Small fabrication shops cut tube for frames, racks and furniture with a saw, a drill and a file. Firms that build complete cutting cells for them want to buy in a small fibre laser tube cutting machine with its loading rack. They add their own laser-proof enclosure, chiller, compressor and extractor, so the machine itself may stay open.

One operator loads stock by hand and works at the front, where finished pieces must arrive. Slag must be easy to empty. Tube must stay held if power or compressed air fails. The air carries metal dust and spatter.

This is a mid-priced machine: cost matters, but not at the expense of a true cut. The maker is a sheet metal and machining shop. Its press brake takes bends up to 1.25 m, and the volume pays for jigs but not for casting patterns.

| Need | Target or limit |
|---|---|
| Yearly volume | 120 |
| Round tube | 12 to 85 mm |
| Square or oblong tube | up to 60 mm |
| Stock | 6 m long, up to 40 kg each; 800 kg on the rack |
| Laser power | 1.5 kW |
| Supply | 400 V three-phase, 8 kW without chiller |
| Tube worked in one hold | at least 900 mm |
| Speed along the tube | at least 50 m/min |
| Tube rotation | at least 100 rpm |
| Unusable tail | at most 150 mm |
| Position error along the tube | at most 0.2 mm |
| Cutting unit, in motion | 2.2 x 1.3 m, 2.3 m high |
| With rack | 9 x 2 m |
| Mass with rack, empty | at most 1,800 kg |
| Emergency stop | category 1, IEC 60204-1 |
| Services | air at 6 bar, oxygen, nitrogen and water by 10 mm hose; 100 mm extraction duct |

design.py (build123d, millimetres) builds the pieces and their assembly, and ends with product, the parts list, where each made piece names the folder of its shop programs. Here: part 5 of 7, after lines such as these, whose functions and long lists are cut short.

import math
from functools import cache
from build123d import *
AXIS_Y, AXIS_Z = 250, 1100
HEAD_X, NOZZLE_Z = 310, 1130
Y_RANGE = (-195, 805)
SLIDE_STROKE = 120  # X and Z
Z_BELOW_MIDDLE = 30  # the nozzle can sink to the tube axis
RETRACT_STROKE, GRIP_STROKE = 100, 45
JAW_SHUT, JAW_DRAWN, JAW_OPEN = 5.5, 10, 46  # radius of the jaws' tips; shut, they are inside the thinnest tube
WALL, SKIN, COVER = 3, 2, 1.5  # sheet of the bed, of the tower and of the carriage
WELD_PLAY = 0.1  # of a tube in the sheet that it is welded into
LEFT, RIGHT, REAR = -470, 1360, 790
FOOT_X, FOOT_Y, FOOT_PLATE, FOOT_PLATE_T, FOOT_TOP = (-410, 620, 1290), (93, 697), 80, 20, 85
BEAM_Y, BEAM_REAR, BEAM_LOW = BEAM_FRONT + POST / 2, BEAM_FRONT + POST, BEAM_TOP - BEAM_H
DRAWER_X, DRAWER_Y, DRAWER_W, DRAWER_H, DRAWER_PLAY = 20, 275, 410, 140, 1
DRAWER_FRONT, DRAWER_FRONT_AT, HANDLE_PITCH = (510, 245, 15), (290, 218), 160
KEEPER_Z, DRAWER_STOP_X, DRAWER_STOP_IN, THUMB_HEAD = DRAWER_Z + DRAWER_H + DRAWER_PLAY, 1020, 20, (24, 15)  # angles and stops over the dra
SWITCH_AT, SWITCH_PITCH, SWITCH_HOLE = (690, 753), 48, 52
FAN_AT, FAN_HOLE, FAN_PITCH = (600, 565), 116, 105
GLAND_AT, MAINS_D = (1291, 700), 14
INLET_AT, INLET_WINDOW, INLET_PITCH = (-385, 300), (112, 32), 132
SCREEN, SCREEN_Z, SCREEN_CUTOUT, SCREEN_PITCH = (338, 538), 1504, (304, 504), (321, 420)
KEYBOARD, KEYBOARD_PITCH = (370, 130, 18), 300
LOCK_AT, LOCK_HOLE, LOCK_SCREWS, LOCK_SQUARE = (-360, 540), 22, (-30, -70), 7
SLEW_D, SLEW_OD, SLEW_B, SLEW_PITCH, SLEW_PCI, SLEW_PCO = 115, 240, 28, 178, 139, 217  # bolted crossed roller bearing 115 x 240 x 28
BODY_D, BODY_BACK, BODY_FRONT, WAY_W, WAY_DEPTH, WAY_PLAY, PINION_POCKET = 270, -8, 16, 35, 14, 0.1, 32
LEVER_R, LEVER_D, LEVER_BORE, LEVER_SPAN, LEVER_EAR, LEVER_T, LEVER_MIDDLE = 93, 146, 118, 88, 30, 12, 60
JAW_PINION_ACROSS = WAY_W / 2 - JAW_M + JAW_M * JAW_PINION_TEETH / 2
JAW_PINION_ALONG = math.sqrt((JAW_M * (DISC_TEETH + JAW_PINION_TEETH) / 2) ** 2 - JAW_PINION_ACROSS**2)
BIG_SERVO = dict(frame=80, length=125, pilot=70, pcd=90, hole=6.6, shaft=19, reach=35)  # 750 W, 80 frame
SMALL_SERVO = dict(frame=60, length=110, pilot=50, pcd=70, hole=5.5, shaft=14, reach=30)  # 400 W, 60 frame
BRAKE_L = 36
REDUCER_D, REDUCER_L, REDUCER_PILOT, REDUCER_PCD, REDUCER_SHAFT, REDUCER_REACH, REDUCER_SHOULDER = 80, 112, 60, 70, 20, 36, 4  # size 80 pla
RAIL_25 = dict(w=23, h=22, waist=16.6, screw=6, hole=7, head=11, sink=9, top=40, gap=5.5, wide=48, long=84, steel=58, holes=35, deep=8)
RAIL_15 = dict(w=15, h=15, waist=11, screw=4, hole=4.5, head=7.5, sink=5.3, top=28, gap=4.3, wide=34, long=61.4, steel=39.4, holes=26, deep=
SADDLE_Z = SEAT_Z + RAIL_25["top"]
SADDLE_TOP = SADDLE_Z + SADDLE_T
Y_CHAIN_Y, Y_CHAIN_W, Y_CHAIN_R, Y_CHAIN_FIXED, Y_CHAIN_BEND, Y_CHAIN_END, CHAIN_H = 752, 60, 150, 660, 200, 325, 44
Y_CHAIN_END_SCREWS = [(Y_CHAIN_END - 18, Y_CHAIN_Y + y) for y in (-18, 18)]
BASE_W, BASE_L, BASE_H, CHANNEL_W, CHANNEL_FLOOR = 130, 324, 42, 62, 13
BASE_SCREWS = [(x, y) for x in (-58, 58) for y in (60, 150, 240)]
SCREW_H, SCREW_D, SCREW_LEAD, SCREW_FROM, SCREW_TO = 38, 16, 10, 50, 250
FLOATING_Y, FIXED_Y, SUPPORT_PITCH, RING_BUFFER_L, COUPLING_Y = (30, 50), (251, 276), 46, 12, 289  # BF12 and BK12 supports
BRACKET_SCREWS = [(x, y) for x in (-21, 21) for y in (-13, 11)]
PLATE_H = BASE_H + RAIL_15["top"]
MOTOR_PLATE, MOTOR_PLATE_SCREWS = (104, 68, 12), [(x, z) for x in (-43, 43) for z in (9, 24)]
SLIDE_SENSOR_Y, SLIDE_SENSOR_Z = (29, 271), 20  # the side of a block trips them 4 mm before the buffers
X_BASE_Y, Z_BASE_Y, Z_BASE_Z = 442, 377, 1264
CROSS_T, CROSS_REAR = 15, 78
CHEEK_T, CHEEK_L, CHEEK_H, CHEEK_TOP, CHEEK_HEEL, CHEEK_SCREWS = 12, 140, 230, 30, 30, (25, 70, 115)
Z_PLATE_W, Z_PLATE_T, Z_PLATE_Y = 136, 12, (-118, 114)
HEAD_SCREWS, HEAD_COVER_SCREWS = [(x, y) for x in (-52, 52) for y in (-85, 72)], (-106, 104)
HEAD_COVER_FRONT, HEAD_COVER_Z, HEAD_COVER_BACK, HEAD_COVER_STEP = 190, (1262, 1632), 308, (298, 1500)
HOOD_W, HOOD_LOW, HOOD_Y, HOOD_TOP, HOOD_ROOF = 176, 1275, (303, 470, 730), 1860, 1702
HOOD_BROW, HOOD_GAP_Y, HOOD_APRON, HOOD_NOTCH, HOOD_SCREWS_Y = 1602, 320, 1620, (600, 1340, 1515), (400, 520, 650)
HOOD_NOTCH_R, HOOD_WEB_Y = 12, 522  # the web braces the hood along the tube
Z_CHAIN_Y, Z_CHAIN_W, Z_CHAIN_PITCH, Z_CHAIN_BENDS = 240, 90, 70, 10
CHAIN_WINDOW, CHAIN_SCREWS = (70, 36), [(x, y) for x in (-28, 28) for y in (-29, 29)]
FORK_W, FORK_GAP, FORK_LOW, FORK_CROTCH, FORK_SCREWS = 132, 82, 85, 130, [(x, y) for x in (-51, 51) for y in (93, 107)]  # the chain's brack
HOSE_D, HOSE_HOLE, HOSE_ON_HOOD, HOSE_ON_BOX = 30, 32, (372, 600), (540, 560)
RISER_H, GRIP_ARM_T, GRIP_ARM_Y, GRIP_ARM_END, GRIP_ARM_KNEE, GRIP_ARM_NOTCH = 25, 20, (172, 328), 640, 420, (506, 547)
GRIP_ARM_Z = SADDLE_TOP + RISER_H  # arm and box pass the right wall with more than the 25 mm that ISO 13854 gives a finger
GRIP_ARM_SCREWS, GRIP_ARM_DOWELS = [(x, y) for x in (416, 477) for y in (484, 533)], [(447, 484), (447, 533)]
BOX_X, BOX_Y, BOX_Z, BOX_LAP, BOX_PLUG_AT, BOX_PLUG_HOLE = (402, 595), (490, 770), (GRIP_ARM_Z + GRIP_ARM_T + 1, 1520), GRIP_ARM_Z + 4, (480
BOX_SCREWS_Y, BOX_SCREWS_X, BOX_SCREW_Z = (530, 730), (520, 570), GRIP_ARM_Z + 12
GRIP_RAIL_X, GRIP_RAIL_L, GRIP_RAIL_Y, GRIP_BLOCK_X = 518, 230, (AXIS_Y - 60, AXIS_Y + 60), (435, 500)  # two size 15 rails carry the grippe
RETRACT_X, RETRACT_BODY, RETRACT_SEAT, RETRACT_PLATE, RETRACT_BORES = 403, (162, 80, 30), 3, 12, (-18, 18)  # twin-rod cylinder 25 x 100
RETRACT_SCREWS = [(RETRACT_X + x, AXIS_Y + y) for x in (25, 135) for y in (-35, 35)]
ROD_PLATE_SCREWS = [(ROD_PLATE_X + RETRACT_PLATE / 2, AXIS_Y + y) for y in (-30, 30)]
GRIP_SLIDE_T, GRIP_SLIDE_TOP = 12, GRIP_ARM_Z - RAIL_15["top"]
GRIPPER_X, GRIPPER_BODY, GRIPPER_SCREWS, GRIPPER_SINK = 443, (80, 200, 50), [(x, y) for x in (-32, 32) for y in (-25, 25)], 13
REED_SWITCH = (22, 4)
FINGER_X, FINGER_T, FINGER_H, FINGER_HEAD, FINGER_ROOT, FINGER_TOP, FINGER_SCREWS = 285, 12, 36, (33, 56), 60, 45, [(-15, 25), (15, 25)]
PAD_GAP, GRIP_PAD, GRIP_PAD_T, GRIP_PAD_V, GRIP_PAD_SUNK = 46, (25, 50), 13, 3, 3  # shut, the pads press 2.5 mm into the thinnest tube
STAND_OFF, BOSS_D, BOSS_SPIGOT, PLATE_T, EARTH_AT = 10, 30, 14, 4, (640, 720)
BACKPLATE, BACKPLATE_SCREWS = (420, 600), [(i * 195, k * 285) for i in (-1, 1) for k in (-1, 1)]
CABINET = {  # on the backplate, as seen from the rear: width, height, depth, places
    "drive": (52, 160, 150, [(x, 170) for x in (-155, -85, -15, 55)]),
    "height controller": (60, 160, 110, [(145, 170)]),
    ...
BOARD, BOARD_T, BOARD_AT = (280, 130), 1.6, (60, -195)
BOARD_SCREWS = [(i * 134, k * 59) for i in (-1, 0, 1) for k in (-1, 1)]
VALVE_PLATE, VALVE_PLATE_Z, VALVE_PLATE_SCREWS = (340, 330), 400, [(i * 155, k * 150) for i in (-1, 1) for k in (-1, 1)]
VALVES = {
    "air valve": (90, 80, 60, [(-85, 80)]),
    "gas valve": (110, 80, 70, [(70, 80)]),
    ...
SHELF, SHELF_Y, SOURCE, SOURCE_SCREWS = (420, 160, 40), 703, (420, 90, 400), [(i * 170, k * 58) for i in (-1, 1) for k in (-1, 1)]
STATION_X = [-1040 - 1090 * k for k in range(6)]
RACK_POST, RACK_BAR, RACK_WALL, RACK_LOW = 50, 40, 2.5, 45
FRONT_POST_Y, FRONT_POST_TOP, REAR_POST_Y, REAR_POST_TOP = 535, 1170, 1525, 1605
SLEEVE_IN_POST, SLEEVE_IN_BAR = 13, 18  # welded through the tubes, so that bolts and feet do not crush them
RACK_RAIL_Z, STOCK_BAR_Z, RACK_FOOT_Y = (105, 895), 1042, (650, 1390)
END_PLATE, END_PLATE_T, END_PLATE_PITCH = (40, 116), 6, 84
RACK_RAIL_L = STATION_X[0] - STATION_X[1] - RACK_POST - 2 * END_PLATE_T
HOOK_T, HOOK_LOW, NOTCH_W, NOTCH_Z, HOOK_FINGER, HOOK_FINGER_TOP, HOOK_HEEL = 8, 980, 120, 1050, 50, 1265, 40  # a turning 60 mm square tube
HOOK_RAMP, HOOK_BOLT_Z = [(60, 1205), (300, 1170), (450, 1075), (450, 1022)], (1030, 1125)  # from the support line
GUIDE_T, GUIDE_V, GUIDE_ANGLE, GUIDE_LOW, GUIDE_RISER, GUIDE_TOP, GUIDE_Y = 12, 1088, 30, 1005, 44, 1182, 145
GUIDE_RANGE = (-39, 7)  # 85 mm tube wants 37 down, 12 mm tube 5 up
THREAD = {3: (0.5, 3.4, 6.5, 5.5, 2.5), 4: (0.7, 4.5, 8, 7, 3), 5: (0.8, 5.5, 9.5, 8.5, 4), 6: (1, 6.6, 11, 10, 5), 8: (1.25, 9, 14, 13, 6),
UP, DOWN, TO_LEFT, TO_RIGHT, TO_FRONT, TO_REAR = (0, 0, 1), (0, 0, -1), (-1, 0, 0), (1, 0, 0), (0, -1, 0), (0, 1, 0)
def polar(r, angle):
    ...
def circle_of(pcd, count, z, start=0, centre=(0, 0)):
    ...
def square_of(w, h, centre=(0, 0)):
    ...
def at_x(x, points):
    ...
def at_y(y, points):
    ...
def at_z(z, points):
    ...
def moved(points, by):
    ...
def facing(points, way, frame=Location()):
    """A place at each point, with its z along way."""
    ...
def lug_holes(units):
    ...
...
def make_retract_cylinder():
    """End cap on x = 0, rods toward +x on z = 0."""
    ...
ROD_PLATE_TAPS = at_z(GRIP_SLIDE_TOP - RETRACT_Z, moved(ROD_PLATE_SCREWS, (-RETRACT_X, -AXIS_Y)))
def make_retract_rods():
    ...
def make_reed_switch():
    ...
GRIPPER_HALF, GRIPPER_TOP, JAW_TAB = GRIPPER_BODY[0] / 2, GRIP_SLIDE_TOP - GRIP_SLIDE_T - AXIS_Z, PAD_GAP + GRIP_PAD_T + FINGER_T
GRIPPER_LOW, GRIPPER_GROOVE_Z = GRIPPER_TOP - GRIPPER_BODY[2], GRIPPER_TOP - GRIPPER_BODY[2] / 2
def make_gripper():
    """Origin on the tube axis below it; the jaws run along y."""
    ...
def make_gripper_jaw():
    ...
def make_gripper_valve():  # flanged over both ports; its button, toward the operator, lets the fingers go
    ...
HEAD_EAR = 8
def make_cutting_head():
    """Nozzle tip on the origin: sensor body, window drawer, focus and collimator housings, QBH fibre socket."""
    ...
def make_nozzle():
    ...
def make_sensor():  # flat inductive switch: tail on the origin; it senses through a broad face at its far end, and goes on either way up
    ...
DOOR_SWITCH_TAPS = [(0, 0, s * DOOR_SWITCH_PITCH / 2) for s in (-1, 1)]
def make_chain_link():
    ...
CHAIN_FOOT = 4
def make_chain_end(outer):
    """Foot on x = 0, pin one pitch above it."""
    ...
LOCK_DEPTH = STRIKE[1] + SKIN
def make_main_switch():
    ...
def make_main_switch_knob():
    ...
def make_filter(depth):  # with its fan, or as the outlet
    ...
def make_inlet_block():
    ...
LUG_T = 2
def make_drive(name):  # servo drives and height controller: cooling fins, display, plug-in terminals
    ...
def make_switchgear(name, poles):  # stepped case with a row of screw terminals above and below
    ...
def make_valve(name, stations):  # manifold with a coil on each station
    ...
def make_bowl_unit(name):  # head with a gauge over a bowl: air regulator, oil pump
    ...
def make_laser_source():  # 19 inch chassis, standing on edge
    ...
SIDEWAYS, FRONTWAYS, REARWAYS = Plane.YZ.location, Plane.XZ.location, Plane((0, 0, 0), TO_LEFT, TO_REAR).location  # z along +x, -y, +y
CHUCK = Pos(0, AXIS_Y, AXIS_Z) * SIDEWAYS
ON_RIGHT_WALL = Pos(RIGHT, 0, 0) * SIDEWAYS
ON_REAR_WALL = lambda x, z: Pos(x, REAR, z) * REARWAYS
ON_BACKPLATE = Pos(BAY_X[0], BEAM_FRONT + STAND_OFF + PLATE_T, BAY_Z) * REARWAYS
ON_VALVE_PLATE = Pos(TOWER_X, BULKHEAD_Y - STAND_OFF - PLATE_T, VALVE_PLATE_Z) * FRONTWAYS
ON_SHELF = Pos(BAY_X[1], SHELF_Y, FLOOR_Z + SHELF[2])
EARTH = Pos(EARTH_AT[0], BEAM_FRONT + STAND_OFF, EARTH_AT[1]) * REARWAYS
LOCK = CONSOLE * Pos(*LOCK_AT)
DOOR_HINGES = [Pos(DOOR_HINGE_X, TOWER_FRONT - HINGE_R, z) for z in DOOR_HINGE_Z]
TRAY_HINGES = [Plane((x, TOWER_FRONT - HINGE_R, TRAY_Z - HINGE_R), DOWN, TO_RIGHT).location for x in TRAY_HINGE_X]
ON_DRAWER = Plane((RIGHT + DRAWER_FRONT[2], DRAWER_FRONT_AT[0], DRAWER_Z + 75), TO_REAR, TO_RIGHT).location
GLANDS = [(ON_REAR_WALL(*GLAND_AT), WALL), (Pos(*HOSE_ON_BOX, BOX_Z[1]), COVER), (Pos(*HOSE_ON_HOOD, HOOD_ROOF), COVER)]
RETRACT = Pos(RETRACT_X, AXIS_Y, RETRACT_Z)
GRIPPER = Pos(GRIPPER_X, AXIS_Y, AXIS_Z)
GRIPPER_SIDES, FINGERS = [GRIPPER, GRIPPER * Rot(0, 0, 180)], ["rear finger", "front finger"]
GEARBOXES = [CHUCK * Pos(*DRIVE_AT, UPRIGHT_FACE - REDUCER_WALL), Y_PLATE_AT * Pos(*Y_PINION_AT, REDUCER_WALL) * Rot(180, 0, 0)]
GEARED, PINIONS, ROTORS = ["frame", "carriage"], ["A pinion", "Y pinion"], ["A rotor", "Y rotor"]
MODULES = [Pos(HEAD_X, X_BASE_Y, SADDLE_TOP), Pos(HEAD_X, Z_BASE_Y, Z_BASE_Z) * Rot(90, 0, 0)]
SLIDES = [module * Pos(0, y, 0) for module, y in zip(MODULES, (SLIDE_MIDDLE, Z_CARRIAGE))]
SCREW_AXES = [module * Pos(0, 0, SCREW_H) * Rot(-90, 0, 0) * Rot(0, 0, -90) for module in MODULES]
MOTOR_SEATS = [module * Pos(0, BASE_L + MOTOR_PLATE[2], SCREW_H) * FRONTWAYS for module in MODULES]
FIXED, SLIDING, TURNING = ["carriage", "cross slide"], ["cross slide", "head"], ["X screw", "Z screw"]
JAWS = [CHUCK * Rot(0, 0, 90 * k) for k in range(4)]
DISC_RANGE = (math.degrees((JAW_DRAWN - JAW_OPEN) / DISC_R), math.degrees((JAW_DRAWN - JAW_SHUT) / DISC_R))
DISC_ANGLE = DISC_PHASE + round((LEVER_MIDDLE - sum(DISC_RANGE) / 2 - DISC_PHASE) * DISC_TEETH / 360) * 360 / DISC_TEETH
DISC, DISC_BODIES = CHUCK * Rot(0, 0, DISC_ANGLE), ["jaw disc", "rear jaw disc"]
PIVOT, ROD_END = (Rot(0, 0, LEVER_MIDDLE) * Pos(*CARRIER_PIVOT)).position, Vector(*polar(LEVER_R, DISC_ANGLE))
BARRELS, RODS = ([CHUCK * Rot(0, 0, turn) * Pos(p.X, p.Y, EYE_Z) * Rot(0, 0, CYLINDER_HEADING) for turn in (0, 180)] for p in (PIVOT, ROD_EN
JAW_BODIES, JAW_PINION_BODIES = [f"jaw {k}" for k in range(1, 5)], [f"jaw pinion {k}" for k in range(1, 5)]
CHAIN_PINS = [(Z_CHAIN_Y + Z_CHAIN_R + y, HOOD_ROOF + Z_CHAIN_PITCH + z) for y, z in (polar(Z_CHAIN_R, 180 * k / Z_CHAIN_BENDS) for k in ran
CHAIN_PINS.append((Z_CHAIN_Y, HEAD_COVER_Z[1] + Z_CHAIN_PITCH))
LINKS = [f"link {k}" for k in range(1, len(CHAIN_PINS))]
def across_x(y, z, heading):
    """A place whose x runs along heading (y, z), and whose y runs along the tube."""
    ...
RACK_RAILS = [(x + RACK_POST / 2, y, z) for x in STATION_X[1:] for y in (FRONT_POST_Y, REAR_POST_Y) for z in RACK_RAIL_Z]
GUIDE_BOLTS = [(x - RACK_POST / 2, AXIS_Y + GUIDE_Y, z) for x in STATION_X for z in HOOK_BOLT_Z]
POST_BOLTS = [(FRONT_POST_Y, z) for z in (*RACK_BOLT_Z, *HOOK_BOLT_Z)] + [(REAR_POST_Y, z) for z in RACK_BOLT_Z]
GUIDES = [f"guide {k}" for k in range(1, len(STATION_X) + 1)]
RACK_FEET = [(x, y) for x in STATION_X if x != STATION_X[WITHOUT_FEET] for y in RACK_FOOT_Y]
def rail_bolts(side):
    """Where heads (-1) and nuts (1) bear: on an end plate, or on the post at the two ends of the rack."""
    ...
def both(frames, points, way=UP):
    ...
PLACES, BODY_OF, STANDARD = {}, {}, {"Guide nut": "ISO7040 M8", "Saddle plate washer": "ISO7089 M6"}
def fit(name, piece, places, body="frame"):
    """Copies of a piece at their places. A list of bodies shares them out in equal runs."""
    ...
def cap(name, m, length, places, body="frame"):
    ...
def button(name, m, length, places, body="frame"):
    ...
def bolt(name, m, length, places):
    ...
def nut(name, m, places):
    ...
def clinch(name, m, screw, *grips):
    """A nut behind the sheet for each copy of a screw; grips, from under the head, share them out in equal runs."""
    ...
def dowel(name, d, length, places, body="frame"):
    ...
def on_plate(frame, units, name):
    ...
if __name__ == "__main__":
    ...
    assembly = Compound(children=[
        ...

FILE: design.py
        *fit("Ring buffer", make_sleeve(28, 19, RING_BUFFER_L), [p * Pos(0, 0, z) for p in SCREW_AXES for z in (FLOATING_Y[1], FIXED_Y[0] - RING_BUFFER_L)], FIXED),  # Ring buffer
        *fit("Coupling", make_coupling(), [p * Pos(0, 0, COUPLING_Y) for p in SCREW_AXES], TURNING),  # Coupling
        *cap("Coupling screw", 4, 12, both([p * Pos(0, 0, COUPLING_Y) for p in SCREW_AXES], COUPLING_SCREWS, TO_RIGHT), TURNING),  # Coupling screw
        *fit("Motor plate", make_motor_plate(), [p * Pos(0, -SCREW_H, 0) for p in MOTOR_SEATS], FIXED),  # Motor plate
        *cap("Motor plate screw", 6, 25, both(MODULES, at_y(BASE_L + MOTOR_PLATE[2], MOTOR_PLATE_SCREWS), TO_REAR), FIXED),  # Motor plate screw
        *fit("X servo", make_servo(SMALL_SERVO), MOTOR_SEATS[0], "carriage"),  # X servo
        *fit("X servo shaft", make_servo_shaft(SMALL_SERVO), MOTOR_SEATS[0], "X screw"),  # X servo shaft
        *fit("Z servo", make_servo(SMALL_SERVO, BRAKE_L), MOTOR_SEATS[1], "cross slide"),  # Z servo
        *fit("Z servo shaft", make_servo_shaft(SMALL_SERVO), MOTOR_SEATS[1], "Z screw"),  # Z servo shaft
        *cap("Small servo screw", 5, 16, both(MOTOR_SEATS, circle_of(SMALL_SERVO["pcd"], 4, -SERVO_FLANGE, 45), DOWN), FIXED),  # Small servo screw
        *fit("Slide sensor", make_sensor(), [p * Pos(BASE_W / 2, y, SLIDE_SENSOR_Z) * SIDEWAYS for p in MODULES for y in SLIDE_SENSOR_Y], FIXED),  # Slide sensor
        *cap("Slide sensor screw", 3, 14, both(MODULES, at_x(BASE_W / 2 + 8, SLIDE_SENSOR_SCREWS), TO_RIGHT), FIXED),  # Slide sensor screw
        *fit("Cross plate", make_cross_plate(), SLIDES[0] * Pos(0, 0, PLATE_H), "cross slide"),  # Cross plate
        *fit("Z plate", make_z_plate(), SLIDES[1] * Pos(0, 0, PLATE_H), "head"),  # Z plate
        *cap("Block screw", 4, 12, both(SLIDES, at_z(PLATE_H + 7.5, SLIDE_BLOCK_SCREWS)), SLIDING),  # Block screw
        *cap("Bracket screw", 5, 16, both(SLIDES, at_z(PLATE_H + 6.5, BRACKET_SCREWS)), SLIDING),  # Bracket screw
        *fit("Cheek", make_cheek(), [Pos(HEAD_X + x - CHEEK_T / 2, Z_BASE_Y, CROSS_Z + CROSS_T) * SIDEWAYS for x, y in BASE_SCREWS[::3]], "cross slide"),  # Cheek
        *cap("Cheek screw", 6, 20, facing(at_z(PLATE_H + 7, CROSS_CHEEK_SCREWS), DOWN, SLIDES[0]), "cross slide"),  # Cheek screw
        # ---- head, covers and the large chain
        *fit("Cutting head", make_cutting_head(), Pos(HEAD_X, AXIS_Y, NOZZLE_Z), "head"),  # Cutting head
        *fit("Nozzle", make_nozzle(), Pos(HEAD_X, AXIS_Y, NOZZLE_Z), "head"),  # Nozzle
        *cap("Head screw", 6, 20, facing(at_z(PLATE_H + Z_PLATE_T + HEAD_EAR, HEAD_SCREWS), UP, SLIDES[1]), "head"),  # Head screw
        *fit("Chain bracket", make_chain_bracket(), Pos(HEAD_X, Z_PLATE_FRONT, HEAD_COVER_Z[1]), "head"),  # Chain bracket
        *cap("Chain bracket screw", 5, 12, facing(at_z(PLATE_H + Z_PLATE_T + WALL, FORK_SCREWS), UP, SLIDES[1]), "head"),  # Chain bracket screw
        *fit("Head cover", make_head_cover(), Pos(HEAD_X, HEAD_COVER_FRONT, HEAD_COVER_Z[1]), "head"),  # Head cover
        *button("Head cover screw", 4, 8, [p for s in (-1, 1) for p in facing([(s * (Z_PLATE_W / 2 + COVER), y, PLATE_H + Z_PLATE_T / 2) for y in HEAD_COVER_SCREWS], (s, 0, 0), SLIDES[1])], "head"),  # Head cover screw
        *fit("Hood left side", make_hood_left_side(), Pos(HEAD_X - HOOD_W / 2, 0, 0) * SIDEWAYS, "cross slide"),  # Hood left side
        *fit("Hood right side", make_hood_right_side(), Pos(HEAD_X + HOOD_W / 2 - COVER, 0, 0) * SIDEWAYS, "cross slide"),  # Hood right side
        *fit("Hood cap", make_hood_cap(), Pos(HEAD_X, 0, 0), "cross slide"),  # Hood cap
        *fit("Hood web", make_hood_web(), Pos(HEAD_X, HOOD_WEB_Y + COVER, 0) * FRONTWAYS, "cross slide"),  # Hood web
        *fit("Notch trim", make_edge_trim(NOTCH_WINDOW, HOOD_NOTCH_R, COVER, HOOD_Y[2]), Pos(HEAD_X + HOOD_W / 2 - COVER, 0, 0) * SIDEWAYS, "cross slide"),  # Notch trim
        *fit("Hood roof", make_hood_roof(), Pos(HEAD_X, 0, 0), "cross slide"),  # Hood roof
        *button("Hood screw", 4, 8, [p for s in (-1, 1) for p in facing([(HEAD_X + s * HOOD_W / 2, y, CROSS_Z + CROSS_T / 2) for y in HOOD_SCREWS_Y], (s, 0, 0))], "cross slide"),  # Hood screw
        *fit("Chain start", make_chain_end(False), across_x(CHAIN_PINS[0][0], HOOD_ROOF, (0, 1)), "cross slide"),  # Chain start
        *fit("Chain link", make_chain_link(), [across_x(*a, (b[0] - a[0], b[1] - a[1])) for a, b in zip(CHAIN_PINS, CHAIN_PINS[1:])], LINKS),  # Chain link
        *fit("Chain end", make_chain_end(True), across_x(Z_CHAIN_Y, HEAD_COVER_Z[1], (0, 1)), "head"),  # Chain end
        *cap("Chain screw", 3, 10, [p for end, z in zip(Z_CHAIN_ENDS, (HOOD_ROOF, HEAD_COVER_Z[1])) for p in facing(at_z(z + CHAIN_FOOT, moved(CHAIN_SCREWS, end)), UP)], SLIDING),  # Chain screw
        *clinch("Chain nut", 3, "Chain screw", CHAIN_FOOT + COVER, CHAIN_FOOT + WALL),  # Chain nut
        *fit("Motor box", make_motor_box(), Pos(0, 0, 0), "carriage"),  # Motor box
        *fit("Motor box lid", make_motor_box_lid(), Pos(0, 0, BOX_Z[1] - COVER), "carriage"),  # Motor box lid
        *button("Box screw", 4, 8, facing([(BOX_X[1], y, BOX_SCREW_Z) for y in BOX_SCREWS_Y], TO_RIGHT) + facing([(x, BOX_Y[1], BOX_SCREW_Z) for x in BOX_SCREWS_X], TO_REAR), "carriage"),  # Box screw
        *fit("Box plug", make_grommet(BOX_PLUG_HOLE, COVER), Pos(BOX_PLUG_AT[0], BOX_Y[0], BOX_PLUG_AT[1]) * FRONTWAYS, "carriage"),  # Box plug
        *fit("Cord grip", make_gland(MAINS_D), GLANDS[0][0]),  # Cord grip
        *fit("Gland", make_gland(HOSE_D + 0.4), [place for place, t in GLANDS[1:]], FIXED),  # Gland
        *fit("Gland nut", make_gland_nut(), [place * Pos(0, 0, -t) * Rot(180, 0, 30) for place, t in GLANDS], ["frame", *FIXED]),  # Gland nut
        # ---- gripper
        *fit("Arm riser", make_arm_riser(), Pos(0, 0, SADDLE_TOP), "carriage"),  # Arm riser
        *fit("Gripper arm", make_gripper_arm(), Pos(0, 0, GRIP_ARM_Z), "carriage"),  # Gripper arm
        *cap("Gripper arm screw", 8, 50, facing(at_z(GRIP_ARM_Z + GRIP_ARM_T - 9, GRIP_ARM_SCREWS), UP), "carriage"),  # Gripper arm screw
        *dowel("Gripper arm dowel", 6, 50, facing(at_z(SADDLE_TOP - 12, GRIP_ARM_DOWELS), UP), "carriage"),  # Gripper arm dowel
        *fit("Gripper rail", make_rail(RAIL_15, GRIP_RAIL_L), [Pos(GRIP_RAIL_X, y, GRIP_ARM_Z) * Rot(180, 0, 0) for y in GRIP_RAIL_Y], "carriage"),  # Gripper rail
        *cap("Gripper rail screw", 4, 20, facing(at_z(GRIP_ARM_Z - RAIL_15["h"] + RAIL_15["sink"], GRIP_RAIL_SCREWS), DOWN), "carriage"),  # Gripper rail screw
        *fit("Gripper block", make_rail_block(RAIL_15), [Pos(*p, GRIP_ARM_Z) * Rot(180, 0, 0) for p in GRIP_BLOCKS], "gripper"),  # Gripper block
        *fit("Gripper slide", make_gripper_slide(), Pos(0, 0, GRIP_SLIDE_TOP - GRIP_SLIDE_T), "gripper"),  # Gripper slide
        *cap("Gripper block screw", 4, 12, facing(at_z(GRIP_SLIDE_TOP - GRIP_SLIDE_T + 4.5, GRIP_BLOCK_SCREWS), DOWN), "gripper"),  # Gripper block screw
        *fit("Retract cylinder", make_retract_cylinder(), RETRACT, "carriage"),  # Retract cylinder
        *cap("Retract screw", 5, 20, facing(at_z(GRIP_ARM_Z + GRIP_ARM_T - 6, RETRACT_SCREWS), UP), "carriage"),  # Retract screw
        *fit("Retract rods", make_retract_rods(), RETRACT, "gripper"),  # Retract rods
        *cap("Rod plate screw", 5, 20, facing(at_z(GRIP_SLIDE_TOP - GRIP_SLIDE_T, ROD_PLATE_SCREWS), DOWN), "gripper"),  # Rod plate screw
        *fit("Retract switch", make_reed_switch(), [RETRACT * Pos(RETRACT_CAP + RETRACT_PISTON / 2 + x, (RETRACT_BODY[1] - REED_SWITCH[1]) / 2, RETRACT_GROOVE_Z) for x in (0, RETRACT_STROKE)], "carriage"),  # Retract switch
        *fit("Gripper", make_gripper(), GRIPPER, "gripper"),  # Gripper
        *cap("Gripper screw", 5, 45, facing(at_z(GRIPPER_LOW + GRIPPER_SINK, GRIPPER_SCREWS), DOWN, GRIPPER), "gripper"),  # Gripper screw
        *fit("Gripper switch", make_reed_switch(), [GRIPPER * Pos(GRIPPER_HALF - REED_SWITCH[1] / 2, JAW_TAB + y, GRIPPER_GROOVE_Z) * Rot(0, 0, 90) for y in (-GRIP_STROKE / 2, 14)], "gripper"),  # Gripper switch
        *fit("Gripper jaw", make_gripper_jaw(), GRIPPER_SIDES, FINGERS),  # Gripper jaw
        *fit("Gripper valve", make_gripper_valve(), GRIPPER, "gripper"),  # Gripper valve

        *fit("Finger", make_finger(), [GRIPPER * Pos(0, y, 0) * FRONTWAYS for y in (JAW_TAB, FINGER_T - JAW_TAB)], FINGERS),  # Finger
        *cap("Finger screw", 6, 25, both(GRIPPER_SIDES, at_y(JAW_TAB + 14, FINGER_SCREWS), TO_REAR), FINGERS),  # Finger screw
        *fit("Finger pad", make_finger_pad(), [Plane((PAD_X, AXIS_Y + s * (PAD_GAP + GRIP_PAD_T + GRIP_PAD_SUNK), AXIS_Z), TO_RIGHT, (0, -s, 0)).location for s in (1, -1)], FINGERS),  # Finger pad
        # ---- cabinet
        *fit("Backplate", make_backplate(), ON_BACKPLATE * Pos(0, 0, -PLATE_T)),  # Backplate
        *fit("Valve plate", make_valve_plate(), ON_VALVE_PLATE * Pos(0, 0, -PLATE_T)),  # Valve plate
        *fit("Plate spacer", make_weld_boss(), facing(at_z(-PLATE_T, BACKPLATE_SCREWS), DOWN, ON_BACKPLATE) + facing(at_z(-PLATE_T, VALVE_PLATE_SCREWS), DOWN, ON_VALVE_PLATE)),  # Plate spacer
        *cap("Plate screw", 6, 12, facing(at_z(0, BACKPLATE_SCREWS), UP, ON_BACKPLATE) + facing(at_z(0, VALVE_PLATE_SCREWS), UP, ON_VALVE_PLATE)),  # Plate screw
        *fit("Earth boss", make_weld_boss(), EARTH * Rot(180, 0, 0)),  # Earth boss
        *fit("Earth lug", make_earth_lug(), EARTH),  # Earth lug
        *cap("Earth screw", 6, 12, EARTH * Pos(0, 0, 1)),  # Earth screw
        *fit("Large drive", make_drive("drive"), on_plate(ON_BACKPLATE, CABINET, "drive")[:2]),  # Large drive
        *fit("Small drive", make_drive("drive"), on_plate(ON_BACKPLATE, CABINET, "drive")[2:]),  # Small drive
        *fit("Height controller", make_drive("height controller"), on_plate(ON_BACKPLATE, CABINET, "height controller")),  # Height controller
        *fit("Breaker", make_switchgear("breaker", 4), on_plate(ON_BACKPLATE, CABINET, "breaker")),  # Breaker
        *fit("Contactor", make_switchgear("contactor", 4), on_plate(ON_BACKPLATE, CABINET, "contactor")),  # Contactor
        *fit("Safety relay", make_switchgear("safety relay", 3), on_plate(ON_BACKPLATE, CABINET, "safety relay")),  # Safety relay
        *fit("Power supply", make_switchgear("power supply", 4), on_plate(ON_BACKPLATE, CABINET, "power supply")),  # Power supply
        *fit("Terminal strip", make_switchgear("terminal strip", 12), on_plate(ON_BACKPLATE, CABINET, "terminal strip")),  # Terminal strip
        *cap("Cabinet screw", 4, 6, facing(at_z(LUG_T, lug_holes(CABINET)), UP, ON_BACKPLATE)),  # Cabinet screw
        *fit("Standoff", make_standoff(), facing(at_z(0, moved(BOARD_SCREWS, BOARD_AT)), UP, ON_BACKPLATE)),  # Standoff
        *fit("Interface board", make_interface_board(), ON_BACKPLATE * Pos(*BOARD_AT, STAND_OFF)),  # Interface board
        *cap("Board screw", 3, 6, facing(at_z(STAND_OFF + BOARD_T, moved(BOARD_SCREWS, BOARD_AT)), UP, ON_BACKPLATE)),  # Board screw
        *fit("Air valves", make_valve("air valve", 3), on_plate(ON_VALVE_PLATE, VALVES, "air valve")),  # Air valves
        *fit("Gas valves", make_valve("gas valve", 3), on_plate(ON_VALVE_PLATE, VALVES, "gas valve")),  # Gas valves
        *fit("Air regulator", make_bowl_unit("air regulator"), on_plate(ON_VALVE_PLATE, VALVES, "air regulator")),  # Air regulator
        *fit("Oil pump", make_bowl_unit("oil pump"), on_plate(ON_VALVE_PLATE, VALVES, "oil pump")),  # Oil pump
        *fit("Pressure switch", make_valve("pressure switch", 1), on_plate(ON_VALVE_PLATE, VALVES, "pressure switch")),  # Pressure switch
        *cap("Valve screw", 4, 6, facing(at_z(LUG_T, lug_holes(VALVES)), UP, ON_VALVE_PLATE)),  # Valve screw
        *fit("Laser source", make_laser_source(), ON_SHELF),  # Laser source
        *cap("Source screw", 6, 12, facing(at_z(4, SOURCE_SCREWS), UP, ON_SHELF)),  # Source screw
        *clinch("Source nut", 6, "Source screw", 4 + WALL),  # Source nut
        *fit("Main switch", make_main_switch(), ON_RIGHT_WALL * Pos(*SWITCH_AT)),  # Main switch
        *fit("Main switch knob", make_main_switch_knob(), ON_RIGHT_WALL * Pos(*SWITCH_AT)),  # Main switch knob
        *fit("Filter fan", make_filter(45), ON_RIGHT_WALL * Pos(*FAN_AT)),  # Filter fan
        *button("Wall screw", 4, 12, facing(at_z(6, square_of(SWITCH_PITCH, SWITCH_PITCH, SWITCH_AT) + square_of(FAN_PITCH, FAN_PITCH, FAN_AT)), UP, ON_RIGHT_WALL)),  # Wall screw
        *clinch("Wall nut", 4, "Wall screw", 6 + WALL),  # Wall nut
        *fit("Inlet block", make_inlet_block(), ON_REAR_WALL(*INLET_AT)),  # Inlet block
        *cap("Inlet screw", 5, 16, facing(at_y(REAR + 10, INLET_SCREWS), TO_REAR)),  # Inlet screw
        *clinch("Inlet nut", 5, "Inlet screw", 10 + WALL),  # Inlet nut
        # ---- loading rack
        *fit("Front post", make_front_post(), [Pos(x, FRONT_POST_Y, RACK_LOW) for x in STATION_X]),  # Front post
        *fit("Rear post", make_rear_post(), [Pos(x, REAR_POST_Y, RACK_LOW) for x in STATION_X]),  # Rear post
        *fit("Post sleeve", make_sleeve(SLEEVE_IN_POST - WELD_PLAY, THREAD[8][1], RACK_POST), facing([(x - RACK_POST / 2, y, z) for x in STATION_X for y, z in POST_BOLTS], TO_RIGHT)),  # Post sleeve
        *fit("Stock bar", make_stock_bar(), [Plane((x, FRONT_POST_Y + RACK_POST / 2, STOCK_BAR_Z), UP, TO_REAR).location for x in STATION_X]),  # Stock bar
        *fit("Foot bar", make_foot_bar(), [Plane((x, FRONT_POST_Y + RACK_POST / 2, RACK_RAIL_Z[0]), UP, TO_REAR).location for x in STATION_X]),  # Foot bar
        *fit("Foot sleeve", make_sleeve(SLEEVE_IN_BAR - WELD_PLAY, THREAD[12][1], RACK_BAR), [Pos(*p, RACK_RAIL_Z[0] - RACK_BAR / 2) for p in RACK_FEET]),  # Foot sleeve
        *fit("Rack foot base", make_rack_foot_base(), [Pos(*p) for p in RACK_FEET]),  # Rack foot base
        *fit("Rack foot stud", make_rack_foot_stud(), [Pos(*p) for p in RACK_FEET]),  # Rack foot stud
        *nut("Lower foot nut", 12, facing(at_z(RACK_RAIL_Z[0] - RACK_BAR / 2, RACK_FEET), DOWN)),  # Lower foot nut
        *nut("Upper foot nut", 12, facing(at_z(RACK_RAIL_Z[0] + RACK_BAR / 2, RACK_FEET), UP)),  # Upper foot nut
        *fit("Rack rail", make_rack_rail(), [Pos(*p) * SIDEWAYS * Pos(0, 0, END_PLATE_T) for p in RACK_RAILS]),  # Rack rail
        *fit("Rail end", make_rail_end(), [Pos(*p) * SIDEWAYS * Pos(0, 0, z) for p in RACK_RAILS for z in (0, END_PLATE_T + RACK_RAIL_L)]),  # Rail end
        *bolt("Rail bolt", 8, 70, facing(rail_bolts(-1), TO_LEFT)),  # Rail bolt
        *nut("Rail nut", 8, facing(rail_bolts(1), TO_RIGHT)),  # Rail nut
        *fit("Hook plate", make_hook_plate(), [CHUCK * Pos(0, 0, x - RACK_POST / 2 - HOOK_T) for x in STATION_X]),  # Hook plate
        *bolt("Hook bolt", 8, 70, facing([(x - RACK_POST / 2 - HOOK_T, FRONT_POST_Y, z) for x in STATION_X for z in HOOK_BOLT_Z], TO_LEFT)),  # Hook bolt
        *nut("Hook nut", 8, facing([(x + RACK_POST / 2, FRONT_POST_Y, z) for x in STATION_X for z in HOOK_BOLT_Z], TO_RIGHT)),  # Hook nut
        *fit("Tube guide", make_tube_guide(), [CHUCK * Pos(0, 0, x - RACK_POST / 2) for x in STATION_X], GUIDES),  # Tube guide
        *bolt("Guide bolt", 8, 35, facing(moved(GUIDE_BOLTS, (-HOOK_T, 0, 0)), TO_LEFT)),  # Guide bolt
        *fit("Guide washer", make_sleeve(24, 8.4, 2), facing(moved(GUIDE_BOLTS, (GUIDE_T, 0, 0)), TO_RIGHT)),  # Guide washer
        *fit("Guide nut", make_lock_nut(), facing(moved(GUIDE_BOLTS, (GUIDE_T + 2, 0, 0)), TO_RIGHT)),  # Guide nut
    ])

    # ============================================================ pieces
    WHITE, BLACK, GREY = "#e2e4df paint", "#212427 paint", "#d5d7d4 paint"
    STEEL, SHEET, ALUMINIUM = "mild steel S235", "steel DC01", "aluminium 6061-T6"
    MADE = [
        (STEEL, BLACK, "Sill, Cross sill, End sill, Foot plate, Floor, Front skirt, Corner skirt, Rear skirt, Side skirt, Tower skirt"),
        (STEEL, WHITE, "Post, Beam, Chuck arm, Chuck pad, Way plate, Way end, Bulkhead, Front wall, Right wall, Rear wall, Chain ledge, Fume duct, Slope bearer, Drawer runner, "
                       "Source shelf, Beam shield, Slope, Slope lip, Door strike, Entry tube, Slope rib, Drawer keeper, Slag deflector, Roof bearer, Stop block, Buffer post"),
        (SHEET, WHITE, "Drawer pan, Drawer side, Drawer front, Bay cover, Source cover, Console front, Cabinet front, Tower right side, Tower left side, Tower roof, Niche, Door, Keyboard tray, "
                       "Hatch cover, Head cover, Hood left side, Hood right side, Hood cap, Hood web, Hood roof, Motor box, Motor box lid, Chain bracket"),
        (STEEL, GREY, "Front post, Rear post, Stock bar, Foot bar, Rack rail, Rail end, Hook plate"),
        (STEEL, "zinc steel", "Backplate, Valve plate, Bezel clamp"),
        (SHEET, "zinc steel", "Bellows flange, Left end flange, Right end flange, Switch flag, Slide guard, Pinion guard"),
        (STEEL, "blackened steel", "Chuck foot, Chuck upright, Chuck drive plate, Saddle drive plate, Cylinder carrier, Jaw lever, Finger"),
        ("steel C45", "steel", "Spindle, Chuck body, Chuck face"),
        ("steel C45", "blackened steel", "Pivot post"),
        ("alloy steel 42CrMo4", "blackened steel", "Drive pinion, Ring gear, Jaw disc, Jaw pinion, Long jaw pinion, Jaw slider, Top jaw"),
        (ALUMINIUM, "aluminium", "Air ring, Chuck bezel, Saddle, Nut bracket, Motor plate, Cross plate, Z plate, Cheek"),
        (ALUMINIUM, "black anodised", "Slide base, Arm riser, Gripper arm, Gripper slide"),
        ("stainless steel 304", "stainless steel", "Button plate"),
        ("acetal (POM)", "#c9cbc7 plastic", "Tube guide, Entry bush"),
        ("rubber FKM", "black rubber", "Finger pad"),
        ("FR4", "green", "Interface board"),
    ]

    def taps(points, way, m, depth, pitch=None):
        return [{"male": False, "d": m, "pitch": pitch or THREAD[m][0], "from": list(p), "to": list(Vector(p) - Vector(way) * depth)} for p in points]

    def stud(m, z0, z1, pitch=None):
        return [{"male": True, "d": m, "pitch": pitch or THREAD[m][0], "from": [0, 0, z0], "to": [0, 0, z1]}]

    def unit(bought, material, finish, **parts):
        """One bought unit. Each part: its grams, then its threads; a word among them is the part's own finish."""
        listed = {}
        for key, part in parts.items():
            grams, *rest = part if isinstance(part, tuple) else (part,)
            entry = {"bought": bought, "material": material, "finish": next((r for r in rest if isinstance(r, str)), finish), "grams": grams}
            threads = [t for r in rest if isinstance(r, list) for t in r]
            listed[key.replace("_", " ")] = {**entry, "threads": threads} if threads else entry
        return listed

    def block_taps(rail):
        return taps(at_z(rail["top"], square_of(rail["holes"], rail["holes"])), UP, rail["screw"], rail["deep"])

    DARK, PLASTIC = "black plastic", "PA6-GF30"
    BOUGHT = [
        unit("levelling foot M20 with 80 mm base", "steel", "zinc steel", Machine_foot=(660, stud(20, 24, FOOT_TOP))),
        unit("swivel levelling foot M12 x 120 with 68 mm base", "steel", "zinc steel", Rack_foot_base=(90, DARK), Rack_foot_stud=(125, stud(12, 33, 145))),
        unit("bow handle 160 with M6 inserts", PLASTIC, DARK, Drawer_handle=(45, taps([(s * HANDLE_PITCH / 2, 0, 0) for s in (-1, 1)], DOWN, 6, 14))),
        unit("blind grommet 26 for 3 mm sheet", "rubber EPDM", "black rubber", Wall_plug=6),
        unit("cable grommet 26 x 6 for 3 mm sheet", "rubber EPDM", "black rubber", Door_lead_grommet=6),
        unit("blind grommet 13 for 1.5 mm sheet", "rubber EPDM", "grey rubber", Box_plug=2),
        unit("grommet 25 x 19 for 2 mm sheet", "rubber EPDM", "black rubber", Lead_grommet=3),
        unit("edge trim for 3 mm sheet, 430 long", "rubber EPDM", "black rubber", Bulkhead_trim=13),
        unit("edge trim for 1.5 mm sheet, 425 long", "rubber EPDM", "black rubber", Notch_trim=12),
        unit("split cable entry frame with sealing inserts, IP54", PLASTIC, DARK, Cable_entry=105),
        unit("knurled thumb screw DIN 464 M6 x 10", "steel", "zinc steel", Drawer_stop=(28, stud(6, 0, -10))),
        unit("lifting eye bolt DIN 580 M12", "steel", "zinc steel", Eye_bolt=(180, stud(12, 0, -20.5))),
        unit("hardened pull dowel ISO 8735 8 x 40", "steel", "steel", Chuck_foot_dowel=15),
        unit("aramid cord stay 2 mm with two spliced eyes, breaks at 2 kN", "cord", "#c9cbc7 fabric", Tray_stay=2),
        unit("round magnetic catch 12 x 50 with M4 stud, 25 N", "steel", "zinc steel", Tray_catch=(40, stud(4, 0, -8))),
        unit("weld-on butt hinge 50", "mild steel S235", WHITE, Hinge_pin_leaf=30, Hinge_eye_leaf=22),
        unit("keyed swing-handle cam lock with quarter-turn detent", "zinc", "chrome", Lock_body=(190, taps([(0, y, 0) for y in LOCK_SCREWS], DOWN, 4, 7.5)),
             Lock_handle=(85, taps([(0, 0, -LOCK_DEPTH - 2.5)], DOWN, 5, 13))),
        unit("cam tongue 62 for cabinet locks", "steel", "zinc steel", Lock_tongue=31),
        unit("panel-mount USB keyboard with touch pad, 5 V 0.5 W", "ABS", "#d9dad6 plastic", Keyboard=(750, taps([(s * KEYBOARD_PITCH / 2, 0, 0) for s in (-1, 1)], DOWN, 4, 8))),
        unit("rubber buffer 15 x 10 with M4 stud", "rubber NR", "black rubber", Tray_buffer=(4, stud(4, 0, -8))),
        unit("profile damper 34 x 30 with M6 screw, 87 J in 14 mm", "TPE", "black rubber", Y_buffer=(25, stud(6, 0, -11))),
        unit("21.5 inch panel PC with EtherCAT tube-cutting CNC, 24 V 60 W", "aluminium", "#101113 plastic", Panel_PC=(7600, taps(at_z(0, square_of(*SCREEN_PITCH)), DOWN, 4, 7.5))),
        unit("22 mm push-button head, black", "PA6", DARK, Black_button=(16, stud(22, 0, -14, 1))),
        unit("22 mm push-button head, green", "PA6", "#1f8a3c plastic", Green_button=(16, stud(22, 0, -14, 1))),
        unit("22 mm push-button head, red", "PA6", "#c8281e plastic", Red_button=(16, stud(22, 0, -14, 1))),
        unit("22 mm emergency stop head, 40 mm mushroom", "PA6", "#c8281e plastic", Emergency_stop=(38, stud(22, 0, -14, 1))),
        unit("two-pole switch block 24 V 3 A with 22 mm fixing ring", "PA6", DARK, Contact_block=(45, taps([(0, 0, 0)], DOWN, 22, 13, 1))),
        unit("wireless CNC pendant with handwheel, cell and 60 N holding magnet", "ABS", DARK, Pendant=380, Pendant_wheel=(35, "aluminium")),
        unit("planetary reducer, size 80, 10:1, 110 N m, 3 arcmin, keyed 20 mm shaft", "steel", "aluminium",
             Reducer=(2100, taps(circle_of(REDUCER_PCD, 4, 0, 45), UP, 6, 15), taps(circle_of(BIG_SERVO["pcd"], 4, -REDUCER_L, 45), DOWN, 6, 15)),
             Reducer_input=(330, "steel", taps([(0, CLAMP_OFF, CLAMP_Z)], TO_RIGHT, 5, 15)), Reducer_output=(420, "steel", taps([(0, 0, REDUCER_REACH)], UP, 6, 16))),
        unit("AC servo motor 750 W 230 V, 80 frame, 2.39 N m, 3000 rpm, 23-bit encoder", "aluminium", "#1c1d1f paint", Large_servo=2700, Large_servo_shaft=(120, "steel")),
        unit("AC servo motor 400 W 230 V, 60 frame, 1.27 N m, 3000 rpm, 23-bit encoder", "aluminium", "#1c1d1f paint", X_servo=1250, X_servo_shaft=(60, "steel")),
        unit("AC servo motor 400 W 230 V with 24 V brake, 60 frame, 1.27 N m, 3000 rpm, 23-bit encoder", "aluminium", "#1c1d1f paint", Z_servo=1700, Z_servo_shaft=(60, "steel")),
        unit("hardened pinion, module 2, 32 teeth, 20 mm keyed bore", "steel", "blackened steel", Y_pinion=620),
        unit("ground and hardened rack, module 2, 22 x 24", "steel", "blackened steel", Y_rack=3950),
        unit("shaft end washer 6.6 x 24 x 2.5", "steel", "zinc steel", End_washer=8),
        unit("wide washer ISO 7093 size 8", "steel", "zinc steel", Guide_washer=6),
        unit("hardened wide washer ISO 7093 size 8", "steel", "blackened steel", Chuck_plate_washer=6),
        unit("sealed crossed roller bearing 115 x 240 x 28 with bolt holes", "bearing steel 100Cr6", "steel", Slewing_outer_ring=3850,
             Slewing_inner_ring=(3150, taps(circle_of(SLEW_PCI, 12, SLEW_B), UP, 8, SLEW_B))),
        unit("rotary glide seal 190 x 179 x 4.2, filled PTFE on an NBR ring", "rubber NBR", "black rubber", Air_seal=20),
        unit("twin pilot-operated non-return valve, 10 bar, with manual release and push-in ports for 6 mm tube", "aluminium", "aluminium", Check_valve=90),
        unit("spacer sleeve 6.6 x 12 x 27", "steel", "zinc steel", Air_ring_spacer=17),
        unit("hardened washer 8.5 x 20 x 3", "steel", "blackened steel", Pivot_washer=6),
        unit("hardened end washer 8.5 x 20 x 3", "steel", "blackened steel", Pinion_washer=6),
        unit("weld boss M6, 30 x 10, with spigot", "mild steel S235", WHITE, Plate_spacer=(56, taps([(0, 0, 0)], DOWN, 6, STAND_OFF + WALL))),
        unit("earthing boss M6, 30 x 10, with spigot; its face stays bare", "mild steel S235", "steel", Earth_boss=(56, taps([(0, 0, 0)], DOWN, 6, STAND_OFF + WALL))),
        unit("ring terminal M6 for 10 mm2", "copper", "tin", Earth_lug=4),
        unit("weld-in sleeve 13.5 x 18 x 40", "mild steel S235", GREY, Foot_sleeve=34),
        unit("weld-in sleeve 9 x 13 x 50", "mild steel S235", GREY, Post_sleeve=26),
        unit("push-in air fitting M8 for 6 mm tube", "brass", "nickel", Air_fitting=(13, stud(8, 0, -6))),
        unit("compact pneumatic cylinder 50 x 50, double acting, with bushed 16 mm eyes", "aluminium", "aluminium", Chuck_cylinder=620, Chuck_cylinder_rod=(290, "steel")),
        unit("hardened pull dowel ISO 8735 16 x 60", "steel", "steel", Pinion_pin=(87, taps([(0, 0, 0)], DOWN, 8, 18))),
        unit("hardened pull dowel ISO 8735 16 x 90", "steel", "steel", Long_pinion_pin=(134, taps([(0, 0, 0)], DOWN, 8, 18))),
        unit("inductive safety switch 24 V, two channels", "PBT-GF30", "#d9a514 plastic", Door_switch=(40, taps(DOOR_SWITCH_TAPS, TO_FRONT, 3, 9))),
        unit("inductive proximity switch 24 V PNP, 12 x 8 x 36", "PBT-GF30", "#d9a514 plastic", Chuck_sensor=8),
        unit("inductive limit switch 24 V PNP, 12 x 8 x 36", "PBT-GF30", "#d9a514 plastic", Y_sensor=8),
        unit("inductive end switch 24 V PNP, 12 x 8 x 36", "PBT-GF30", "#d9a514 plastic", Slide_sensor=8),
        unit("profile rail, size 25, 1290 long", "steel", "steel", Y_rail=4250),
        unit("ball runner block, size 25", "steel", "steel", Y_block=(620, block_taps(RAIL_25))),
        unit("profile rail, size 15, 280 long", "steel", "steel", Slide_rail=420),
        unit("ball runner block, size 15", "steel", "steel", Slide_block=(210, block_taps(RAIL_15))),
        unit("profile rail, size 15, 230 long", "steel", "steel", Gripper_rail=345),
        unit("ball runner block, size 15, double sealed, greased for life", "steel", "steel", Gripper_block=(210, block_taps(RAIL_15))),
        unit("ball screw 16 x 10 with flanged nut and machined ends", "steel", "steel", Ball_screw=360, Ball_nut=230),
        unit("floating bearing unit BF12", "steel", "blackened steel", Floating_support=320, Floating_race=(9, "steel")),
        unit("fixed bearing unit BK12 with lock nut", "steel", "blackened steel", Fixed_support=380, Fixed_race=(42, "steel")),
        unit("polyurethane buffer ring 19 x 28 x 12", "TPU", "#d9a514 plastic", Ring_buffer=5),
        unit("clamping disc coupling 32 x 35, bores 10 and 14", "aluminium", "aluminium", Coupling=(60, taps([(0, off, z) for x, off, z in COUPLING_SCREWS], TO_RIGHT, 4, 11))),
        unit("pleated way bellows 198 x 62, 46 pleats of 15, 95 to 1,180 long", "fabric", "black fabric", Left_bellows=290),
        unit("pleated way bellows 228 x 62, 21 pleats of 30, 42 to 1,080 long", "fabric", "black fabric", Right_bellows=380),
        unit("energy chain 44 x 60, radius 150, with separators, steel end brackets and strain relief", PLASTIC, DARK, Y_chain=660, Y_chain_end=(60, taps(at_z(SADDLE_Z, moved(Y_CHAIN_END_SCREWS, (0, -Y_CHAIN_Y))), UP, 4, 6))),
        unit("closed energy chain 44 x 90, pitch 70, with end brackets and strain relief", PLASTIC, "#2b2a29 plastic", Chain_start=95, Chain_link=95, Chain_end=95),
        unit("auto-focus fibre laser cutting head with capacitive nozzle sensor, 24 V 20 W", "aluminium", "aluminium", Cutting_head=4300, Nozzle=(28, "copper")),
        unit("conduit gland M32", "PA6", DARK, Gland=(26, stud(HOSE_HOLE, 0, -11, 1.5))),
        unit("cable gland M32 with strain relief, 11 to 21 mm", "PA6", DARK, Cord_grip=(30, stud(HOSE_HOLE, 0, -11, 1.5))),
        unit("gland lock nut M32", "PA6", DARK, Gland_nut=(4, taps([(0, 0, 0)], DOWN, HOSE_HOLE, 6, 1.5))),
        unit("twin-rod pneumatic cylinder 25 x 100 with two reed switches", "aluminium", "aluminium",
             Retract_cylinder=(720, taps(at_z(RETRACT_BODY[2] / 2, moved(RETRACT_SCREWS, (-RETRACT_X, -AXIS_Y))), UP, 5, 11)), Retract_rods=(400, "steel", taps(ROD_PLATE_TAPS, DOWN, 5, 11)), Retract_switch=(2, DARK)),
        unit("long-stroke pneumatic gripper cylinder, rack synchronised, 2 x 45, with two reed switches and a flanged twin pilot-operated non-return valve with manual release", "aluminium", "aluminium",
             Gripper=1750, Gripper_jaw=(340, "black anodised"), Gripper_switch=(2, DARK), Gripper_valve=45),
        unit("EtherCAT servo drive 750 W 230 V, 5.5 A, 16 A peak, with safe torque off", "ABS", "#3a3d42 plastic", Large_drive=1200),
        unit("EtherCAT servo drive 400 W 230 V, 2.8 A, 10 A peak, with safe torque off", "ABS", "#3a3d42 plastic", Small_drive=900),
        unit("capacitive height controller and EtherCAT I/O terminal with laser and analogue outputs, 24 V 10 W", "ABS", "#3a3d42 plastic", Height_controller=700),
        unit("circuit breakers 230/400 V, C25, C16 and C6, with a neutral link", "PA6", "#d9dad6 plastic", Breaker=480),
        unit("contactor, four-pole, 400 V 25 A, 24 V coil", "PA6", "#d9dad6 plastic", Contactor=420),
        unit("safety relay 24 V, two channels, with contacts delayed 0.3 s", "PA6", "#d9a514 plastic", Safety_relay=190),
        unit("power supply 230 V to 24 V 10 A, fused", "aluminium", "aluminium", Power_supply=650),
        unit("terminal strip 400 V 32 A with earth terminals", "PA6", "grey plastic", Terminal_strip=180),
        unit("hexagon standoff M3 x 10", "brass", "brass", Standoff=(2, stud(3, 0, -6), taps([(0, 0, STAND_OFF)], UP, 3, 7))),
        unit("manifold of three double-solenoid valves: 5/3 exhaust-centre, 5/3 closed-centre and detented 5/2, 24 V 3 W a coil", "aluminium", "aluminium", Air_valves=750),
        unit("cutting gas manifold with two solenoid and two check valves and a proportional valve, 24 V 8 W each", "aluminium", "aluminium", Gas_valves=1200),
        unit("air filter regulator G1/4 with shut-off and dump, 10 bar", "aluminium", "#3a3d42 plastic", Air_regulator=360),
        unit("way oil pump 24 V 12 W with timer and 0.4 litre tank", "PC", "#d9dad6 plastic", Oil_pump=900),
        unit("electronic pressure switch 24 V PNP", "aluminium", "aluminium", Pressure_switch=70),
        unit("fibre laser source 1.5 kW, water cooled, 230 V 5 kW, fused", "steel", "#3a3d42 paint", Laser_source=21000),
        unit("main switch, three-pole, 400 V 32 A", "PA6", "#e2b714 plastic", Main_switch=190, Main_switch_knob=(35, "#c8281e plastic")),
        unit("filter fan 24 V 6 W", "ABS", "#d9dad6 plastic", Filter_fan=380),
        unit("outlet filter 130 x 130 with dust mat", "ABS", "#d9dad6 plastic", Outlet_filter=110),
        unit("bulkhead block with five push-in unions for air, gas and water", "aluminium", "aluminium", Inlet_block=270),
    ]

    # ============================================================ joins
    def copies(name, *numbers):
        return [f"{name}-{k}" for k in numbers or range(1, len(BODY_OF[name]) + 1)]

    def joined(how, first, others):
        """first to each of the others, or two lists pair by pair."""
        pairs = zip(first, others) if isinstance(first, list) else ((first, other) for other in others)
        return [[a, b, how] for a, b in pairs]

    def one(names):
        return [f"{name}-1" for name in names.split(", ")]

    CLINCHED = {  # sheet: its nuts
        "Rear wall-1": copies("Bay nut") + copies("Inlet nut"), "Right wall-1": copies("Wall nut"), "Chain ledge-1": copies("Y chain nut") + copies("Entry nut"), "Source shelf-1": copies("Source nut"),
        "Slope bearer-1": copies("Slope nut", 1, 2, 3), "Slope bearer-2": copies("Slope nut", 4, 5, 6), "Bay cover-1": copies("Outlet nut"), "Tower left side-1": copies("Hatch nut"),
        "Hatch cover-1": copies("Bush nut"), "Console front-1": copies("Buffer nut"), "Niche-1": copies("Stay nut", 3, 4) + ["Catch nut-1"], "Keyboard tray-1": copies("Stay nut", 1, 2),
        "Hood roof-1": copies("Chain nut", 1, 2, 3, 4), "Chain bracket-1": copies("Chain nut", 5, 6, 7, 8), "Drawer keeper-1": ["Keeper nut-1"], "Drawer keeper-2": ["Keeper nut-2"],
    }
    # Welds are MIG, stitched on sheet. The screws of chuck and carriage go in with threadlocker, the pins of the jaw pinions with retaining compound.
    JOINS = [
        *(join for sill in copies("Sill") for join in joined("weld", sill, copies("Cross sill") + copies("End sill") + ["Floor-1"])),
        *joined("weld", copies("Sill") * 3, copies("Foot plate")),
        *joined("weld", "Floor-1", copies("Post") + copies("Side skirt") + copies("Drawer runner") + one("Front skirt, Corner skirt, Rear skirt, Tower skirt, Source shelf")),
        *joined("weld", "Floor-1", one("Bulkhead, Front wall, Right wall, Rear wall, Cabinet front, Tower left side, Tower right side")),
        *joined("weld", "Beam-1", copies("Post") + copies("Stop block") + one("Way plate, Way end, Bulkhead, Right wall, Tower left side")),
        *joined("weld", "Chuck arm-1", one("Post, Chuck pad")),
        ["Stop block-1", "Buffer post-1", "weld"],
        *(join for wall in one("Front wall, Bulkhead") for join in joined("weld", wall, copies("Slope rib"))),
        *(join for wall in one("Tower right side, Right wall") for join in joined("weld", wall, copies("Drawer keeper") + ["Slag deflector-1"])),
        *joined("weld", one("Front wall, Bulkhead"), ["Slag deflector-1", "Roof bearer-2"]),
        ["Console front-1", "Roof bearer-1", "weld"],
        *joined("weld", "Rear wall-1", one("Chain ledge, Right wall, Tower left side")),
        *joined("weld", "Fume duct-1", one("Bulkhead, Rear wall")),
        *joined("weld", one("Tower right side, Right wall"), copies("Slope bearer")),
        *joined("weld", "Front wall-1", one("Right wall, Tower right side")),
        *(join for side in one("Tower left side, Tower right side") for join in joined("weld", side, one("Console front, Cabinet front, Bulkhead"))),
        *joined("weld", one("Console front, Cabinet front, Slope, Hatch cover, Motor box"), one("Niche, Door strike, Slope lip, Entry tube, Motor box lid")),
        *joined("weld", "Drawer pan-1", copies("Drawer side") + ["Drawer front-1"]),
        *joined("weld", ["Cabinet front-1"] * 2 + ["Console front-1"] * 2, copies("Hinge pin leaf")),
        *joined("weld", ["Door-1"] * 2 + ["Keyboard tray-1"] * 2, copies("Hinge eye leaf")),
        *(join for side in one("Hood left side, Hood right side") for join in joined("weld", side, one("Hood cap, Hood web, Hood roof"))),
        *(join for post in ("Front post", "Rear post") for bar in ("Stock bar", "Foot bar") for join in joined("weld", copies(post), copies(bar))),
        *joined("weld", [f"{'Front' if y == FRONT_POST_Y else 'Rear'} post-{k}" for k in range(1, len(STATION_X) + 1) for y, z in POST_BOLTS], copies("Post sleeve")),
        *joined("weld", "Bulkhead-1", copies("Plate spacer") + ["Earth boss-1"]),
        *joined("weld", [f"Foot bar-{STATION_X.index(x) + 1}" for x, y in RACK_FEET], copies("Foot sleeve")),
        *(join for sheet, nuts in CLINCHED.items() for join in joined("press", sheet, nuts)),
        *joined("weld", [rail for rail in copies("Rack rail") for end in range(2)], copies("Rail end")),
        *joined("press", "Chuck pad-1", copies("Chuck foot dowel")),
        *joined("press", "Chuck body-1", copies("Face dowel")),
        *joined("press", "Chuck upright-1", copies("Upright dowel") + copies("Air ring dowel")),
        *joined("press", "Chuck face-1", copies("Pinion pin") + copies("Long pinion pin")),
        *joined("press", ["Saddle-1"] * 2 + copies("Cheek"), copies("Base dowel")),
        *joined("press", "Saddle-1", copies("Gripper arm dowel")),
        *joined("press", copies("Floating race") + copies("Fixed race"), copies("Ball screw") * 2),
        *joined("clamp", copies("Reducer input"), copies("Large servo shaft")),
        *joined("clamp", copies("Coupling") * 2, copies("Ball screw") + one("X servo shaft, Z servo shaft")),
        *joined("glue", copies("Ring buffer"), [f"{end} support-{k}" for k in (1, 2) for end in ("Floating", "Fixed")]),
        *joined("snap", copies("Finger pad"), copies("Finger")),
        ["Notch trim-1", "Hood right side-1", "glue"],
        *joined("glue", one("Left bellows, Right bellows"), one("Left end flange, Right end flange")),
        *joined("glue", one("Left bellows, Right bellows"), copies("Bellows flange")),
        *joined("snap", copies("Wall plug") + one("Box plug, Lead grommet, Door lead grommet"), one("Right wall, Right wall, Motor box, Niche, Rear wall")),
        *joined("tie", copies("Tray stay") * 2, copies("Stay screw")),
        ["Pendant-1", "Console front-1", "magnet"],
    ]

    # ============================================================ joints
    def xyz(vector):
        return [round(c, 4) + 0 for c in vector]

    def toward(place, way):
        return xyz((place * Pos(*way)).position - place.position)

    def joint(kind, name, on, at, axis, span=None, moves=None, **more):
        return {"name": name, "type": kind, "on": on, "moves": moves or name, "at": xyz(at), "axis": list(axis), **({"range": xyz(span)} if span else {}), **more}

    JAW_RANGE, X_RANGE = (JAW_SHUT - JAW_DRAWN, JAW_OPEN - JAW_DRAWN), (-SLIDE_STROKE / 2, SLIDE_STROKE / 2)
    Z_RANGE = (Z_BELOW_MIDDLE - SLIDE_STROKE / 2, Z_BELOW_MIDDLE + SLIDE_STROKE / 2)
    ROD_RANGE = sorted((Vector(*polar(LEVER_R, DISC_ANGLE + turn)) - PIVOT).length - (ROD_END - PIVOT).length for turn in DISC_RANGE)
    CHAIN_BEND, DRAWN_BENDS = (-2, 38), [90 / Z_CHAIN_BENDS, *[180 / Z_CHAIN_BENDS] * (Z_CHAIN_BENDS - 1), 90 / Z_CHAIN_BENDS]  # degrees from straight, until the lids meet
    GUIDE_ENDS = [end + math.copysign(THREAD[8][1] - 8, end) / 2 for end in GUIDE_RANGE]
    CLAMPS, DRAWER_RANGE = ["clamp", "rear clamp"], (0, DRAWER_STOP_X - THUMB_HEAD[0] / 2 - DRAWER_X - SKIN)
    PINION_COPIES = [f"{name}-{k}" for k in (1, 2) for name in ("Jaw pinion", "Long jaw pinion")]

    JOINTS = [
        joint("hinge", "A", "frame", CHUCK.position, TO_RIGHT, moves="chuck"),
        joint("slide", "Y", "frame", (HEAD_X, BEAM_Y, SADDLE_Z), TO_RIGHT, Y_RANGE, "carriage"),
        joint("slide", "X", "carriage", SLIDES[0].position, TO_REAR, X_RANGE, "cross slide"),
        joint("slide", "Z", "cross slide", SLIDES[1].position, UP, Z_RANGE, "head"),
        *(joint("hinge", name, on, place.position, axis) for names in (PINIONS, ROTORS) for name, on, place, axis in zip(names, GEARED, GEARBOXES, (TO_RIGHT, UP))),
        *(joint("hinge", name, on, place.position, toward(place, UP)) for name, on, place in zip(TURNING, FIXED, SCREW_AXES)),
        *(joint("hinge", name, "chuck", CHUCK.position, TO_RIGHT, DISC_RANGE, disc) for name, disc in zip(CLAMPS, DISC_BODIES)),
        *(joint("hinge", name, "chuck", (place * Pos(JAW_PINION_ALONG, JAW_PINION_ACROSS)).position, TO_RIGHT) for name, place in zip(JAW_PINION_BODIES, JAWS)),
        *(joint("slide", name, "chuck", (place * Pos(JAW_DRAWN, 0, BODY_FRONT)).position, toward(place, TO_RIGHT), JAW_RANGE) for name, place in zip(JAW_BODIES, JAWS)),
        *(joint("hinge", f"barrel {k}", "chuck", place.position, TO_RIGHT) for k, place in enumerate(BARRELS, 1)),
        *(joint("slide", f"rod {k}", f"barrel {k}", place.position, toward(place, TO_RIGHT), ROD_RANGE) for k, place in enumerate(RODS, 1)),
        joint("slide", "retract", "carriage", RETRACT.position, TO_RIGHT, (0, RETRACT_STROKE), "gripper"),
        joint("slide", "grip", "gripper", GRIPPER.position, TO_FRONT, (0, GRIP_STROKE), FINGERS[0]),
        joint("slide", FINGERS[1], "gripper", GRIPPER.position, TO_REAR, (0, GRIP_STROKE)),
        *(joint("hinge", name, on, (HEAD_X, *pin), TO_RIGHT, [end - bend for end in CHAIN_BEND], limp=True) for name, on, pin, bend in zip(LINKS, ["cross slide", *LINKS], CHAIN_PINS, DRAWN_BENDS)),
        joint("hinge", "door", "frame", DOOR_HINGES[0].position, UP, (0, 180), after={"lock": 90}, holds_by="hand"),
        joint("hinge", "lock", "door", LOCK.position, TO_REAR, (0, 90), holds_by=["Lock body-1", "Lock handle-1"]),
        joint("hinge", "tray", "frame", TRAY_HINGES[0].position, TO_LEFT, (0, 90), holds_by="hand"),  # down it hangs in its stays, up the magnet holds it
        joint("slide", "drawer", "frame", ON_DRAWER.position, TO_RIGHT, DRAWER_RANGE),  # it lifts out once its two stops are unscrewed
        *(joint("slide", name, "frame", GUIDE_BOLTS[2 * k - 2], UP, GUIDE_ENDS, holds_by=[f"Guide washer-{2 * k}", f"Tube guide-{k}"]) for k, name in enumerate(GUIDES, 1)),
    ]
